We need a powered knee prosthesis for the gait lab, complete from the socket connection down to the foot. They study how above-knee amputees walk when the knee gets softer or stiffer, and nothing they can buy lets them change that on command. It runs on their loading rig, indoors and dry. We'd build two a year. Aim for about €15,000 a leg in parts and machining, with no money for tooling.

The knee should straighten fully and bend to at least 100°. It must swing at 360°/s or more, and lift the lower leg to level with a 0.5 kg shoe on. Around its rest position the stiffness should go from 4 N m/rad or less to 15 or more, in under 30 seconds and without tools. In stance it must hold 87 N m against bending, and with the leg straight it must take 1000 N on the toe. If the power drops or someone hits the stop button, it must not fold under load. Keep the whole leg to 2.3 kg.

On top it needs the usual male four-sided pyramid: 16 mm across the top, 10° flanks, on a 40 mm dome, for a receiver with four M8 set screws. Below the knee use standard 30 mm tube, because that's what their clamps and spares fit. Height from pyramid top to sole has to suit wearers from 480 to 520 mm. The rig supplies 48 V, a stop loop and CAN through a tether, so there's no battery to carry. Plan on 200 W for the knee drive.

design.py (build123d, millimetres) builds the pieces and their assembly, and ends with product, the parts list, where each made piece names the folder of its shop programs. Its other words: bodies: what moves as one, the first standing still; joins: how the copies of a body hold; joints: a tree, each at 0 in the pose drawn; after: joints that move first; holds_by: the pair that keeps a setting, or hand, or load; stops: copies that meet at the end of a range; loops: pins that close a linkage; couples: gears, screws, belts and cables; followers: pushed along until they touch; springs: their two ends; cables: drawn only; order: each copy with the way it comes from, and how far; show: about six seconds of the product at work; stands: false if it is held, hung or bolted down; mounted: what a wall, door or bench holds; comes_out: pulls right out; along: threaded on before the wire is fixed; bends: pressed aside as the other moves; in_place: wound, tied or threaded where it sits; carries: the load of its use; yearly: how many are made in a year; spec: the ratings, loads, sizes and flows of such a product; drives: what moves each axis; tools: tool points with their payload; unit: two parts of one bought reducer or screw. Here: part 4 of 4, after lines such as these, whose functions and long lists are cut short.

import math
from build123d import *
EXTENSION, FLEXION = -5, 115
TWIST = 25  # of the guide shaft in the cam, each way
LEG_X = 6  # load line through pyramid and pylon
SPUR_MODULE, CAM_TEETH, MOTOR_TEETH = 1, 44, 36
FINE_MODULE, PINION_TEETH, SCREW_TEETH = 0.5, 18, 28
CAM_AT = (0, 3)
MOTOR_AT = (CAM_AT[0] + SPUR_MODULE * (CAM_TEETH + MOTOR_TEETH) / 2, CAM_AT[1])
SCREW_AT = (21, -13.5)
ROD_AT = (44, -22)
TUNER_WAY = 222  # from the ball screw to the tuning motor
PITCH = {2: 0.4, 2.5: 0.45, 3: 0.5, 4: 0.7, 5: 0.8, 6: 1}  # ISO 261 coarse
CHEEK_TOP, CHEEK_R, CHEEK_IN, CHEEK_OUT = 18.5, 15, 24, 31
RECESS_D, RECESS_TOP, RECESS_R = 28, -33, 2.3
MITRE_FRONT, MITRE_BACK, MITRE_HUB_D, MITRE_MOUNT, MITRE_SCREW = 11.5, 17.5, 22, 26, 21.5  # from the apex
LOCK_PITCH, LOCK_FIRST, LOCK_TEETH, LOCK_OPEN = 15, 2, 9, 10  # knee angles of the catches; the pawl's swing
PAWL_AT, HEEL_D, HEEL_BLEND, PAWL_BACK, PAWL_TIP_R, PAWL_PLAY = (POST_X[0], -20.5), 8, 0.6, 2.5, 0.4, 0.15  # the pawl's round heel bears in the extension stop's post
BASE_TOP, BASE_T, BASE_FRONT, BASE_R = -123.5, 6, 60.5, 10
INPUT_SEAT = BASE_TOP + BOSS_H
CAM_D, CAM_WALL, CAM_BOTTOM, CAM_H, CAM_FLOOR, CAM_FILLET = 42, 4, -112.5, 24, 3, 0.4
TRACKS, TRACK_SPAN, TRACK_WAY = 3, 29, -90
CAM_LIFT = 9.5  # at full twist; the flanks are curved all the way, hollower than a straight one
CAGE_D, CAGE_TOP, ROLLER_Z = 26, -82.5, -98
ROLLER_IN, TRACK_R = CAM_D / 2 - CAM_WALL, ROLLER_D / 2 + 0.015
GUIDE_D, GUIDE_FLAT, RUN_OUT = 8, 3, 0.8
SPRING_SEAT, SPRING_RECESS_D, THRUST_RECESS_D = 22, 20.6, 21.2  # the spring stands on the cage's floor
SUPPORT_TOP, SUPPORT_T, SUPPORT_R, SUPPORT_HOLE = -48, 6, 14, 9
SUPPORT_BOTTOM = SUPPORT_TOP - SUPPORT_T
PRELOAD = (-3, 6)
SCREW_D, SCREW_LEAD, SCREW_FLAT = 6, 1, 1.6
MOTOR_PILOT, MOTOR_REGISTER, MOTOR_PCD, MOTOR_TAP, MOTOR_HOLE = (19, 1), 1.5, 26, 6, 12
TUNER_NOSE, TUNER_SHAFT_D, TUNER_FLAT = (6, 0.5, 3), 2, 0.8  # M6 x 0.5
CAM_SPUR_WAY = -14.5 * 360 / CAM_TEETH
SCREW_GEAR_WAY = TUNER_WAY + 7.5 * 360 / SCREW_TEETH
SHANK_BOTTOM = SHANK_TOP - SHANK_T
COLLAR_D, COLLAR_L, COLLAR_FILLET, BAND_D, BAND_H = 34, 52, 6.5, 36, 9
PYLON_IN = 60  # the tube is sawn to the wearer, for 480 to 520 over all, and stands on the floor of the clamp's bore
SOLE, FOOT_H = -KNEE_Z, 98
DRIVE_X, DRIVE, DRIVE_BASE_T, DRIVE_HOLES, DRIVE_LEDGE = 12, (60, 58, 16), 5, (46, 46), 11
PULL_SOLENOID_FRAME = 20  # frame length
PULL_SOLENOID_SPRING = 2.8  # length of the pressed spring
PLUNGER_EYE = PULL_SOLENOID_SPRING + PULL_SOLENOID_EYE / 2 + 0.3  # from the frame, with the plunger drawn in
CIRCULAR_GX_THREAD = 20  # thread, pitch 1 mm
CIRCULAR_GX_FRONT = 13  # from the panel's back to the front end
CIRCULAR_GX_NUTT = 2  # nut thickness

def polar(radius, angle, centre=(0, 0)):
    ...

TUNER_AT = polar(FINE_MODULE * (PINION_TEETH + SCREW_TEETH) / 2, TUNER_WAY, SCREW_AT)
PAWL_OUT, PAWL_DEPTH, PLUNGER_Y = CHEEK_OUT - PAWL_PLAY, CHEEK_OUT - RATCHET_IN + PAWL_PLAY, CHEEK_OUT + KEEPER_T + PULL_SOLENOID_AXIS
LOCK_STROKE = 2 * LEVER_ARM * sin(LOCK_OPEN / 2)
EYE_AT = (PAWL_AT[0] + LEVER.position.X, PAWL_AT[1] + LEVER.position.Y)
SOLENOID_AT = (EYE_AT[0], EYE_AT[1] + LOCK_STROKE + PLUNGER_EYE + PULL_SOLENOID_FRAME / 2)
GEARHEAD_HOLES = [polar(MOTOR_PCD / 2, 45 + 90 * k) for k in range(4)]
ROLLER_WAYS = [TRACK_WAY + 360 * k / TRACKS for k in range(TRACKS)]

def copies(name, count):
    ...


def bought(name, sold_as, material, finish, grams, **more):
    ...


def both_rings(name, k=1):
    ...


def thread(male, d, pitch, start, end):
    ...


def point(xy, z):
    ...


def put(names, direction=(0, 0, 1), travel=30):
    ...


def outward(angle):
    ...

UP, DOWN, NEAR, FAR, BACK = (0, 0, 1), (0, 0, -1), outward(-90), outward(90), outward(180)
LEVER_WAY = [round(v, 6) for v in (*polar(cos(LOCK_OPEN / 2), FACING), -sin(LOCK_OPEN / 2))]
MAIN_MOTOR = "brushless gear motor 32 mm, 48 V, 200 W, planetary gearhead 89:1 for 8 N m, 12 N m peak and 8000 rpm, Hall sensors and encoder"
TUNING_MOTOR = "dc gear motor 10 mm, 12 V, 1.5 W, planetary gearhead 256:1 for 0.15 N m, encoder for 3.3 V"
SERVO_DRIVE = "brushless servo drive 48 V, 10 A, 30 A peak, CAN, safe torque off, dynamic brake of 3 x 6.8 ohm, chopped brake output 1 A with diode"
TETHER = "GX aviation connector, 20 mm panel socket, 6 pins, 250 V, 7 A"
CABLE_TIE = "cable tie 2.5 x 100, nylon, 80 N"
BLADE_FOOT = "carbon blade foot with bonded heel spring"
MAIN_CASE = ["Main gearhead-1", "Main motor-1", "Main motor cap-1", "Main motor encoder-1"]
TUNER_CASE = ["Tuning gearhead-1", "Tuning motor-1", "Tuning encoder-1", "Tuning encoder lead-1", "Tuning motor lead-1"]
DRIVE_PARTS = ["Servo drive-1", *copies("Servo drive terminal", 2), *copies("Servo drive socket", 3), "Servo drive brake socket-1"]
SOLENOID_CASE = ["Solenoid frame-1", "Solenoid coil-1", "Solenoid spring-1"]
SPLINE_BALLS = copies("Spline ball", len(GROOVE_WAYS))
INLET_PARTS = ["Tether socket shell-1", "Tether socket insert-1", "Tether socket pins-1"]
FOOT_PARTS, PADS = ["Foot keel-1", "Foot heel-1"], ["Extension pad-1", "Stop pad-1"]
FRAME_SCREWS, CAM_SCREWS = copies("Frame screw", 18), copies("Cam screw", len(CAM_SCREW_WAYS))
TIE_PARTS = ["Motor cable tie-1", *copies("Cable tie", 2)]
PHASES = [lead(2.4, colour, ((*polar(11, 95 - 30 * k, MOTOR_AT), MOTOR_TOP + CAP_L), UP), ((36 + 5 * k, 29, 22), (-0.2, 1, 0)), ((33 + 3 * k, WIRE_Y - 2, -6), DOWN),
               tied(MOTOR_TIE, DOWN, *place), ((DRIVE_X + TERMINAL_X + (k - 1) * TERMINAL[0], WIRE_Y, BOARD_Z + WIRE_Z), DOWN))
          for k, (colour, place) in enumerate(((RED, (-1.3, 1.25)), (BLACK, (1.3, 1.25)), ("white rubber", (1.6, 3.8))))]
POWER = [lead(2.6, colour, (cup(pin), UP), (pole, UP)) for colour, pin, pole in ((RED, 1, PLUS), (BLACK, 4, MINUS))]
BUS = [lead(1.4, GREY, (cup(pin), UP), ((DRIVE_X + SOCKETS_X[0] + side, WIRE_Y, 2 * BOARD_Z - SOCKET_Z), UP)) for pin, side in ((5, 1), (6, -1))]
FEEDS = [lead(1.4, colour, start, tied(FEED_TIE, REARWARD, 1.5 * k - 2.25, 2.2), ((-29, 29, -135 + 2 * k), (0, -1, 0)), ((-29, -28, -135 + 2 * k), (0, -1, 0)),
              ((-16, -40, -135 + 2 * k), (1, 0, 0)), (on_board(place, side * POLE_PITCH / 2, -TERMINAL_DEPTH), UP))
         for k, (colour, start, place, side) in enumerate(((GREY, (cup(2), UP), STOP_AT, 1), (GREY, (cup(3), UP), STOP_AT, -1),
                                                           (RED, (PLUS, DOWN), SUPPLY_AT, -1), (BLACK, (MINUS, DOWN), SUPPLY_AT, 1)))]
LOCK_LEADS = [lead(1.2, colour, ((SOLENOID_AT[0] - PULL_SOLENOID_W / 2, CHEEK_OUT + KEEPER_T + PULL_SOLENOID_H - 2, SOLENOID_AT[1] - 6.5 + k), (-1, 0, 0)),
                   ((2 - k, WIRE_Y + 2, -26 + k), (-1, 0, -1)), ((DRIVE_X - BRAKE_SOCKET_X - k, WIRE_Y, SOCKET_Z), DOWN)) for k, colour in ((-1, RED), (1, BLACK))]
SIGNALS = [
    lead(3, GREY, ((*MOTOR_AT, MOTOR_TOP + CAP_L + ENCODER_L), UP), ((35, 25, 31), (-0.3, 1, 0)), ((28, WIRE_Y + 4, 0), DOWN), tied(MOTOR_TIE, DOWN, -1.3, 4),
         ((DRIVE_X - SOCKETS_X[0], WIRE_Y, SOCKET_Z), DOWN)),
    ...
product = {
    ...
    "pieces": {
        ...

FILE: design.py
        **bought("Main gearhead", MAIN_MOTOR, "stainless steel", "#7d726c steel", 200, threads=[thread(False, 3, PITCH[3], [*p, 0], [*p, MOTOR_TAP]) for p in GEARHEAD_HOLES]),
        **bought("Main motor", MAIN_MOTOR, "steel and copper", "#636c84 paint", 290),
        **bought("Main motor cap", MAIN_MOTOR, "aluminium", "#7d726c paint", 6),
        **bought("Main motor encoder", MAIN_MOTOR, "plastic", "#55628a plastic", 4),
        **bought("Main output shaft", MAIN_MOTOR, "stainless steel", "#636c84 steel", 19),
        **bought("Tuning gearhead", TUNING_MOTOR, "stainless steel", "#5c8568 steel", 7.5, threads=[thread(True, *TUNER_NOSE[:2], [0, 0, 0], [0, 0, -TUNER_NOSE[2]])]),
        **bought("Tuning motor", TUNING_MOTOR, "steel and copper", "#668a05 paint", 10),
        **bought("Tuning encoder", TUNING_MOTOR, "plastic", "#55628a plastic", 1.5),
        **bought("Tuning encoder lead", TUNING_MOTOR, "polyimide and copper", "#5c8f6c plastic", 0.2),
        **bought("Tuning motor lead", TUNING_MOTOR, "polyimide and copper", "#5c8f6c plastic", 0.1),
        **bought("Tuning output shaft", TUNING_MOTOR, "stainless steel", "steel", 0.5),
        **bought("Knee encoder", "absolute magnetic encoder 14 bit, 3.3 V, SSI, flanged 24 mm", "aluminium", "black anodised", 10),
        **bought("Servo drive", SERVO_DRIVE, "aluminium", "#3a3d40 anodised", 80,
                 threads=[thread(False, 3, PITCH[3], *[[i * DRIVE_HOLES[0] / 2, k * DRIVE_HOLES[1] / 2, z] for z in (0, DRIVE_BASE_T)]) for i in (-1, 1) for k in (-1, 1)]),
        **bought("Servo drive terminal", SERVO_DRIVE, "PA6", "#2f8a4a plastic", 4),
        **bought("Servo drive socket", SERVO_DRIVE, "PA6", "white plastic", 1),
        **bought("Servo drive brake socket", SERVO_DRIVE, "PA6", "white plastic", 0.5),
        **bought("Tether socket shell", TETHER, "zinc alloy, nickel plated", "nickel", 14.9, threads=[thread(True, CIRCULAR_GX_THREAD, 1, [0, 0, 0], [0, 0, CIRCULAR_GX_FRONT])]),
        **bought("Tether socket insert", TETHER, "phenolic", "black plastic", 2.4),
        **bought("Tether socket pins", TETHER, "brass, silver plated", "brass", 1.67),
        **bought("Tether socket nut", TETHER, "brass, nickel plated", "nickel", 2.4, threads=[thread(False, CIRCULAR_GX_THREAD, 1, [0, 0, 2], [0, 0, 2 + CIRCULAR_GX_NUTT])]),
        **bought("Motor cable tie", CABLE_TIE, "PA6", "black plastic", 0.2, flexible=True),
        **bought("Cable tie", CABLE_TIE, "PA6", "black plastic", 0.2, flexible=True),
        **bought("Foot keel", BLADE_FOOT, "carbon fibre composite", "#8f9190 paint", 92),
        **bought("Foot heel", BLADE_FOOT, "carbon fibre composite", "#8f9190 paint", 28),
        "Encoder magnet": {"bought": "MAGNET 6x2.5"},
        "Spline ball": {"bought": "BALL 4"},  # 100Cr6, greased; the gauge is chosen for 0.02 of play
        "Cam dowel": {"bought": "ISO2338 3x6"},
        "Standoff": {"bought": "STANDOFF M3x8"},  # self-clinching, with a flush head
        # Every screw and the tuning gearhead's nose go in with medium thread-locker
        "Frame screw": {"bought": "ISO7380 M3x6", "finish": "zinc steel"},
        "Nut screw": {"bought": "ISO4762 M3x8", "finish": "zinc steel"},
        "Encoder screw": {"bought": "ISO4762 M3x8", "finish": "zinc steel"},
        "Ratchet screw": {"bought": "ISO10642 M3x10"},
        "Solenoid screw": {"bought": "ISO10642 M2x4"},
        "Keeper screw": {"bought": "ISO4762 M3x8", "finish": "zinc steel"},
        "Keeper dowel": {"bought": "ISO2338 3x6"},
        "Clamp screw": {"bought": "ISO4762 M5x16", "finish": "zinc steel"},
        "Guard screw": {"bought": "ISO7380 M3x6", "finish": "zinc steel"},
        "Cam screw": {"bought": "ISO10642 M3x6"},
        "Motor screw": {"bought": "ISO10642 M3x10"},
        "Deck screw": {"bought": "ISO7380 M3x6", "finish": "zinc steel"},
        "Drive screw": {"bought": "ISO7380 M3x6", "finish": "zinc steel"},
        "Foot screw": {"bought": "ISO7380 M6x16", "finish": "zinc steel"},
        "Hub screw": {"bought": "ISO4026 M4x6"},
        "Fine hub screw": {"bought": "ISO4026 M2x2.5"},
        "Pyramid bolt": {"bought": "ISO10642 M6x40"},  # class 10.9, at 11 N m
    },
    "bodies": {
        "thigh": ["Thigh terminal-1", "Pyramid-1", "Pyramid bolt-1", "Joint shaft-1", "Terminal key-1", "Key-1", "Encoder magnet-1", "Driven mitre gear-1",
                  "Hub screw-4", "Knee spacer-1", "Knee bearing inner ring-1", "Stance ratchet-1", "Ratchet dowel-1", "Ratchet screw-1"],
        "shank": ["Knee housing-1", "Base plate-1", "Shank base-1", "Right side plate-1", "Left side plate-1", *FRAME_SCREWS, *PADS, "Knee bearing outer ring-1", "Far knee bush-1",
                  "Guide bearing outer ring-1", "Input bearing outer ring-1", "Screw head bearing outer ring-1", "Screw foot bush-1",
                  *MAIN_CASE, *copies("Motor screw", 4), *TUNER_CASE, "Guide rod-1", "Rear rod-1", "Stop clip-1", *copies("Rod screw", 2), "Knee encoder-1", *copies("Encoder screw", 2),
                  *copies("Standoff", 8), *copies("Deck screw", 8), "Controller board-1", "Drive carrier-1", *DRIVE_PARTS, *copies("Drive screw", 4),
                  *INLET_PARTS, "Tether socket nut-1", *TIE_PARTS, *copies("Tail bearing inner ring", 2), "Clamp screw-1",
                  "Front guard-1", "Rear guard-1", *copies("Guard screw", 4),
                  "Pawl keeper-1", "Keeper dowel-1", *copies("Keeper screw", 2), *SOLENOID_CASE, *copies("Solenoid screw", 2)],
        "pawl": ["Stance pawl-1", "Pawl pin-1"],
        "plunger": ["Solenoid plunger-1"],
        "foot": ["Pylon-1", "Foot adapter-1", *FOOT_PARTS, *copies("Foot screw", 2)],
        "mitre": ["Driving mitre gear-1", "Hub screw-1", "Mitre shim-1", "Guide bearing inner ring-1"],
        "guide shaft": ["Guide shaft-1", "Pilot bearing inner ring-1", "Spline nut-1", *SPLINE_BALLS],  # the balls roll half the cage's lift
        "cage": ["Roller cage-1", *copies("Roller pin", TRACKS), *copies("Roller washer", TRACKS), *copies("Roller needles", TRACKS)],
        **{f"roller {k + 1}": [f"Roller outer ring-{k + 1}"] for k in range(TRACKS)},
        "cam": ["Cam disk-1", "Input shaft-1", *CAM_SCREWS, "Cam dowel-1", "Pilot bearing outer ring-1", "Input bearing inner ring-1",
                "Cam spur-1", "Tail bearing outer ring-1", "Spur key-1", "Hub screw-2"],
        "motor output": ["Main output shaft-1", "Motor spur-1", "Tail bearing outer ring-2", "Spur key-2", "Hub screw-3"],
        "support": ["Support plate-1", "Thrust bearing race-1", "Linear bush-1", *copies("Circlip", 2), *copies("Slide bush", 2), "Ball nut-1", *copies("Nut screw", 4)],
        "spring seat": ["Thrust bearing washer-1", "Spring-1"],  # the spring's friction turns both with the cage
        "ball screw": ["Ball screw-1", "Screw head bearing inner ring-1", "Screw gear-1", "Fine hub screw-1"],
        "tuner output": ["Tuning output shaft-1", "Tuning pinion-1", "Pinion bush-1", "Fine hub screw-2"],
    },
    "joins": [
        ["Knee bearing inner ring-1", "Joint shaft-1", "press"],
        *[[ring, "Knee housing-1", "press"] for ring in ("Knee bearing outer ring-1", "Far knee bush-1", "Guide bearing outer ring-1", "Screw head bearing outer ring-1")],
        *[[part, "Base plate-1", "press"] for part in ("Input bearing outer ring-1", "Screw foot bush-1")],
        *[[part, "Input shaft-1", "press"] for part in ("Input bearing inner ring-1", "Pilot bearing outer ring-1", "Cam dowel-1", "Cam spur-1")],
        ["Motor spur-1", "Main output shaft-1", "glue"],  # a gearhead's shaft bears no pressing: retaining compound, which holds 30 N m without the key
        *[[f"Tail bearing outer ring-{k}", spur, "press"] for k, spur in enumerate(("Cam spur-1", "Motor spur-1"), 1)],
        *[[bush, "Support plate-1", "press"] for bush in copies("Slide bush", 2)],
        ["Pinion bush-1", "Tuning pinion-1", "press"],
        *[[tie, "Drive carrier-1", "tie"] for tie in TIE_PARTS],  # each latches in its own head
        ["Screw head bearing inner ring-1", "Ball screw-1", "press"],
        *[[f"Standoff-{k + 1}", "Right side plate-1" if k < 4 else "Left side plate-1", "press"] for k in range(8)],
        *[[pad, "Knee housing-1", "glue"] for pad in PADS],
        *[[clip, "Linear bush-1", "snap"] for clip in copies("Circlip", 2)],
        ["Stop clip-1", "Rear rod-1", "snap"],
        ["Encoder magnet-1", "Joint shaft-1", "glue"],
        ["Ratchet dowel-1", "Thigh terminal-1", "press"],
        ["Keeper dowel-1", "Knee housing-1", "press"],
        ["Pawl pin-1", "Stance pawl-1", "glue"],  # retaining compound
        ["Spline nut-1", "Guide shaft-1", "glue"],  # the square carries the torque; retaining compound fills its play
        ["Pylon-1", "Foot adapter-1", "glue"],
        ["Tether socket insert-1", "Tether socket shell-1", "press"],
    ],
    "joints": [
        {"name": "knee", "type": "hinge", "on": "thigh", "moves": "shank", "at": point((0, 0), 0), "axis": FAR, "range": [EXTENSION, FLEXION], "after": {"twist": 0, "lock": LOCK_OPEN},
         "holds_by": ["Stance pawl-1", "Stance ratchet-1"]},
        {"name": "lock", "type": "hinge", "on": "shank", "moves": "pawl", "at": point((PAWL_AT[0], CHEEK_IN), PAWL_AT[1]), "axis": NEAR, "range": [0, LOCK_OPEN]},
        {"name": "plunger", "type": "slide", "on": "shank", "moves": "plunger", "at": point((EYE_AT[0], PLUNGER_Y), SOLENOID_AT[1]), "axis": UP, "range": [0, LOCK_STROKE]},
        {"name": "mitre", "type": "hinge", "on": "shank", "moves": "mitre", "at": point(CAM_AT, RECESS_TOP), "axis": UP},
        {"name": "input", "type": "hinge", "on": "shank", "moves": "cam", "at": point(CAM_AT, INPUT_SEAT), "axis": UP},
        {"name": "twist", "type": "hinge", "on": "cam", "moves": "guide shaft", "at": point(CAM_AT, CAM_BOTTOM), "axis": UP, "range": [-TWIST, TWIST], "after": {"knee": 0}},
        {"name": "lift", "type": "slide", "on": "guide shaft", "moves": "cage", "at": point(CAM_AT, ROLLER_Z), "axis": UP, "range": [0, CAM_LIFT]},
        *[{"name": f"roller {k + 1}", "type": "hinge", "on": "cage", "moves": f"roller {k + 1}", "at": point(polar(ROLLER_IN, a, CAM_AT), ROLLER_Z), "axis": outward(a)}
          for k, a in enumerate(ROLLER_WAYS)],
        {"name": "motor", "type": "hinge", "on": "shank", "moves": "motor output", "at": point(MOTOR_AT, BASE_TOP), "axis": UP},
        {"name": "preload", "type": "slide", "on": "shank", "moves": "support", "at": point(ROD_AT, SUPPORT_TOP), "axis": UP, "range": PRELOAD},
        {"name": "seat", "type": "hinge", "on": "support", "moves": "spring seat", "at": point(CAM_AT, SUPPORT_BOTTOM), "axis": UP},
        {"name": "screw", "type": "hinge", "on": "shank", "moves": "ball screw", "at": point(SCREW_AT, BASE_TOP), "axis": UP},
        {"name": "tuner", "type": "hinge", "on": "shank", "moves": "tuner output", "at": point(TUNER_AT, BASE_TOP), "axis": UP},
        {"name": "length", "type": "slide", "on": "shank", "moves": "foot", "at": point((LEG_X, 0), SHANK_BOTTOM - COLLAR_L), "axis": DOWN, "range": [0, PYLON_IN],
         "comes_out": True, "holds_by": ["Shank base-1", "Pylon-1"]},  # seated in use, and drawn right out to be sawn; the clamp screw takes 7 N m
    ],
    # 1000 N on the toe put 5.9 kN on the extension stop: 46 MPa on its metal, 3.6 kN on the far bush and 1.3 on the near bearing.
    #   100 N m on the flexion stop are 4.1 kN: 80 MPa, 2.9 kN and 1.2. The bumpers give a sixth of their height, and never more.
    "bends": [[pad, "Thigh terminal-1"] for pad in PADS],
    "stops": [*[{"joint": "knee", "at": end, "between": ["Thigh terminal-1", "Knee housing-1"]} for end in (EXTENSION, FLEXION)],
              *[{"joint": "twist", "at": side * TWIST, "between": ["Spline nut-1", "Cam disk-1"]} for side in (-1, 1)],
              {"joint": "lock", "at": 0, "between": ["Stance pawl-1", "Stance ratchet-1"]},
              {"joint": "lock", "at": LOCK_OPEN, "between": ["Solenoid plunger-1", "Solenoid frame-1"]},
              {"joint": "preload", "at": PRELOAD[1], "between": ["Nut screw-1", "Knee housing-1"]},
              {"joint": "preload", "at": PRELOAD[0], "between": ["Slide bush-2", "Stop clip-1"]},
              {"joint": "length", "at": 0, "between": ["Pylon-1", "Shank base-1"]}],
    "loops": [{"between": ["guide shaft", "mitre"], "at": point(polar(GUIDE_FLAT, TRACK_WAY, CAM_AT), -MITRE_SCREW), "axis": UP},
              {"between": ["plunger", "pawl"], "type": "slot", "at": point((EYE_AT[0], PLUNGER_Y), EYE_AT[1]), "axis": NEAR, "along": BACK}],
    "couples": [  # the gears run greased and unsealed: the leg is a prototype for the test rig
        {"follows": "mitre", "drive": "knee", "ratio": 1, "between": ["Driving mitre gear-1", "Driven mitre gear-1"]},
        {"follows": "motor", "drive": "input", "ratio": -CAM_TEETH / MOTOR_TEETH, "between": ["Motor spur-1", "Cam spur-1"]},
        {"follows": "screw", "drive": "preload", "ratio": -360 / SCREW_LEAD, "between": ["Ball screw-1", "Ball nut-1"], "unit": True},
        {"follows": "tuner", "drive": "screw", "ratio": -SCREW_TEETH / PINION_TEETH, "between": ["Tuning pinion-1", "Screw gear-1"]},
    ],
    "followers": [{"joint": "lift", "between": ["Roller outer ring-1", "Cam disk-1"], "toward": -1}],
    "springs": [{"copy": "Spring-1", "from": ["cage", point(CAM_AT, CAGE_TOP - SPRING_SEAT)], "to": ["spring seat", point(CAM_AT, SUPPORT_BOTTOM)]},
                {"copy": "Solenoid spring-1", "from": ["shank", point((EYE_AT[0], PLUNGER_Y), SOLENOID_AT[1] - PULL_SOLENOID_FRAME / 2)],
                 "to": ["plunger", point((EYE_AT[0], PLUNGER_Y), EYE_AT[1] + PLUNGER_EYE - PULL_SOLENOID_SPRING)]}],
    # Knee: the motor moves the leg in swing, and turns at 7430 rpm at full speed. The stance moment goes through the stance lock in flexion and the stop in extension.
    #   The spring passes the rated torque at every preload, and the peak as drawn or harder; what is more goes from the cam's dogs straight to the guide shaft.
    # Preload: the gearhead's 0.15 N m x 28 / 18 at 80% on a lead of 1 mm; running, the screw's rating sets the limit. The rear rod takes most of the spring's tilting moment.
    #   A ball screw does not lock itself: the motor's position loop holds the setting. The slide homes on the stop clip at half the current.
    "drives": [{"joint": "knee", "by": ["Main gearhead-1", "Main output shaft-1"], "rated": 9, "peak": 14, "speed": 410},
               {"joint": "preload", "by": ["Tuning gearhead-1", "Tuning output shaft-1"], "rated": 650, "peak": 1150, "speed": 0.4}],
    "tools": [{"on": "Foot keel-1", "at": point((LEG_X, 0), SOLE), "payload_kg": 0.5}],  # a shoe
    # Rails: 48 V, 7 A from the rig's supply, which also takes the braking energy, through tether pins 1 and 4 to the servo drive (1.5 mm2),
    #   and on from its terminal to J1 (fused, 0.5 A). On the board 12 V, 0.5 A from U1; 5 V, 60 mA from U2; 3.3 V, 60 mA from U3.
    # Main motor: servo drive, 4.1 A running, limited to 6.1 A for the gearhead's sake, three 1.5 mm2 silicone phases; its Hall sensors and encoder by the grey lead to the drive.
    # Tuning motor: bridge U5, limited to its rated 0.125 A, red and black wires to J3; its encoder to J4. Knee encoder to J5. Both run on the processor's 3.3 V.
    # Stance lock: the servo drive's brake output, chopped to 12 V, 0.25 A to pull and 6 V to hold, red and black wires to the solenoid, which lifts the pawl for the swing.
    #   Unpowered, the pawl lies in the teeth and lets the knee extend only; under load it can't be drawn.
    # CAN: from the rig through tether pins 5 and 6 to the drive's lower socket, and on from its upper one, with safe torque off, to J6, whose series takes no other lead.
    # Gait: inertial sensor U7 on the board; J8 takes the heel and toe switches of a shoe's insole.
    # Stop button on the rig: tether pins 2 and 3 to J2. Opening it takes the 12 V off bridge U5 and off the drive's safe-torque-off input.
    #   Stopped or without supply, the drive's dynamic brake closes the phases through its resistors, which pass 3.5 A at full speed, and the pawl falls in.
    #   Running, it brakes with no more than that, so that an overload turns the motor back and the gears never see the motor's stall torque.
    "cables": [*PHASES, *POWER, *BUS, *FEEDS, *SIGNALS, *LOCK_LEADS],
    "order": [
        {"put": ["Base plate-1"]},
        put(both_rings("Input bearing")), put("Screw foot bush-1"),
        {"group": "cam", "steps": [{"put": ["Input shaft-1"]}, put(both_rings("Pilot bearing")), put("Cam dowel-1"), put("Cam disk-1"), put(CAM_SCREWS, UP, 40)]},
        put("@cam", UP, 45), put("Spur key-1", DOWN),
        put([*MAIN_CASE, "Main output shaft-1"], UP, 65), put(copies("Motor screw", 4), DOWN, 40), put("Spur key-2", DOWN),
        put([*TUNER_CASE, "Tuning output shaft-1"], UP, 160),
        {"group": "rear rod", "steps": [{"put": ["Rear rod-1"]}, put("Stop clip-1", UP, 60)]},
        put("Guide rod-1", UP, 150), put("@rear rod", UP, 150), put(copies("Rod screw", 2), DOWN),
        *[{"group": f"pin {k}", "steps": [{"put": [f"Roller pin-{k}"]}, *[put(f"Roller {part}-{k}", outward(a + 180)) for part in ("outer ring", "needles", "washer")]]}
          for k, a in enumerate(ROLLER_WAYS, 1)],
        {"group": "guide", "steps": [{"put": ["Spline nut-1"]}, put("Guide shaft-1"), put(SPLINE_BALLS),
                                     put("Roller cage-1", UP, 100), *[put(f"@pin {k}", outward(a)) for k, a in enumerate(ROLLER_WAYS, 1)]]},
        put("@guide", UP, 120), put("Spring-1", UP, 110),
        {"group": "support", "steps": [{"put": ["Support plate-1"]}, put("Linear bush-1"), put("Circlip-1"), put("Circlip-2", DOWN), put("Slide bush-1"), put("Slide bush-2", DOWN),
                                       put(["Thrust bearing race-1", "Thrust bearing washer-1"], DOWN)]},
        put("@support", UP, 90), put(["Ball screw-1", "Ball nut-1"], UP, 160), put(copies("Nut screw", 4), UP, 70),
        {"group": "pinion", "steps": [{"put": ["Tuning pinion-1"]}, put("Pinion bush-1", DOWN)]},

        put("Screw gear-1", DOWN), put("Fine hub screw-1", outward(SCREW_GEAR_WAY), 50), put("@pinion", DOWN), put("Fine hub screw-2", outward(TUNER_WAY), 50),
        *[{"group": spur.lower(), "steps": [{"put": [f"{spur}-1"]}, put(both_rings("Tail bearing", k), DOWN)]} for k, spur in enumerate(("Cam spur", "Motor spur"), 1)],
        put("@cam spur", DOWN), put("Hub screw-2", outward(CAM_SPUR_WAY)), put("@motor spur", DOWN), put("Hub screw-3", outward(0)),
        {"group": "housing", "steps": [{"put": ["Knee housing-1"]}, put(both_rings("Guide bearing"), UP, 60), put(both_rings("Screw head bearing"), DOWN),
                                       put(PADS, UP, 50), put("Keeper dowel-1", FAR)]},
        put("@housing", UP, 55), put("Mitre shim-1", UP, 50),
        {"group": "mitre", "steps": [{"put": ["Driving mitre gear-1"]}, put("Hub screw-1", outward(TRACK_WAY))]},
        put("@mitre", UP, 50),  # its screw is tightened afterwards from behind, with the shaft turned an eighth
        {"group": "near side", "steps": [{"put": ["Right side plate-1"]}, put(copies("Standoff", 8)[:4], FAR)]},
        {"group": "far side", "steps": [{"put": ["Left side plate-1"]}, put(copies("Standoff", 8)[4:], NEAR)]},
        put("Shank base-1", DOWN), put("@near side", NEAR), put(FRAME_SCREWS[:9], NEAR), put("@far side", FAR), put(FRAME_SCREWS[9:], FAR),
        put("Front guard-1", outward(0), 40), put(copies("Guard screw", 4)[:2], outward(0)), put("Rear guard-1", BACK), put(copies("Guard screw", 4)[2:], BACK),
        {"group": "terminal", "steps": [{"put": ["Thigh terminal-1"]}, put("Pyramid-1"), put("Pyramid bolt-1", UP, 45),
                                        *[put(part, FAR) for part in ("Ratchet dowel-1", "Stance ratchet-1", "Ratchet screw-1")], put("Driven mitre gear-1", NEAR)]},
        put("@terminal", UP, 40),
        {"group": "joint shaft", "steps": [{"put": ["Joint shaft-1"]}, put("Encoder magnet-1", FAR), put("Far knee bush-1", NEAR, 70), put("Terminal key-1", outward(0))]},
        put("@joint shaft", FAR, 80), put("Key-1", NEAR, 40), put("Hub screw-4", BACK), put("Knee spacer-1", NEAR), put(both_rings("Knee bearing"), NEAR),
        {"group": "solenoid", "steps": [{"put": ["Pawl keeper-1"]}, put([*SOLENOID_CASE, "Solenoid plunger-1"], FAR), put(copies("Solenoid screw", 2), NEAR)]},
        {"group": "lock", "steps": [{"put": ["Stance pawl-1"]}, put("@solenoid"), put("Pawl pin-1", LEVER_WAY)]},
        put("@lock", FAR), put(copies("Keeper screw", 2), FAR),
        put("Knee encoder-1", FAR), put(copies("Encoder screw", 2), FAR),
        {"group": "foot", "steps": [{"put": ["Foot adapter-1"]}, put("Pylon-1", UP, 40), put(FOOT_PARTS, BACK, 130), put(copies("Foot screw", 2), BACK)]},
        put("@foot", DOWN, 70), put("Clamp screw-1", NEAR),
        put("Controller board-1", NEAR), put(copies("Deck screw", 8)[:4], NEAR),
        {"group": "drive", "steps": [{"put": ["Drive carrier-1"]}, put(DRIVE_PARTS, FAR), put(copies("Drive screw", 4), NEAR),
                                     put(INLET_PARTS, UP, 20), put("Tether socket nut-1", DOWN), {"put": TIE_PARTS, "in_place": "threaded"}]},
        put("@drive", FAR), put(copies("Deck screw", 8)[4:], FAR, 40),
    ],
    "show": [{"move": {"knee": 0, "twist": -20, "lock": LOCK_OPEN}, "seconds": 0.7}, {"move": {"knee": LOCK_PITCH, "twist": 20}, "seconds": 0.8},
             {"move": {"knee": LOCK_PITCH, "twist": 0, "lock": 0}, "seconds": 0.3}, {"move": {"knee": LOCK_PITCH, "twist": 0, "lock": LOCK_OPEN}, "seconds": 0.2},
             {"move": {"knee": 0, "twist": 0}, "seconds": 0.5}, {"move": {"knee": 0, "twist": 0, "preload": PRELOAD[1]}, "seconds": 1}, {"move": {"knee": 110, "twist": 20}, "seconds": 1.2},
             {"move": {"knee": 0, "twist": 0, "preload": PRELOAD[0]}, "seconds": 1.4}, {"move": {"preload": 0, "lock": 0}, "seconds": 0.6}],
    "carries": [{"on": ["Foot keel-1"], "newtons": 1000, "way": UP}],
    "stands": False,
    "mounted": ["Pyramid-1"],
    "spec": {"grams": 2300, "volts": 48, "watts": 200, "loads": [{"joint": "knee", "newton_metres": 87}]},
}
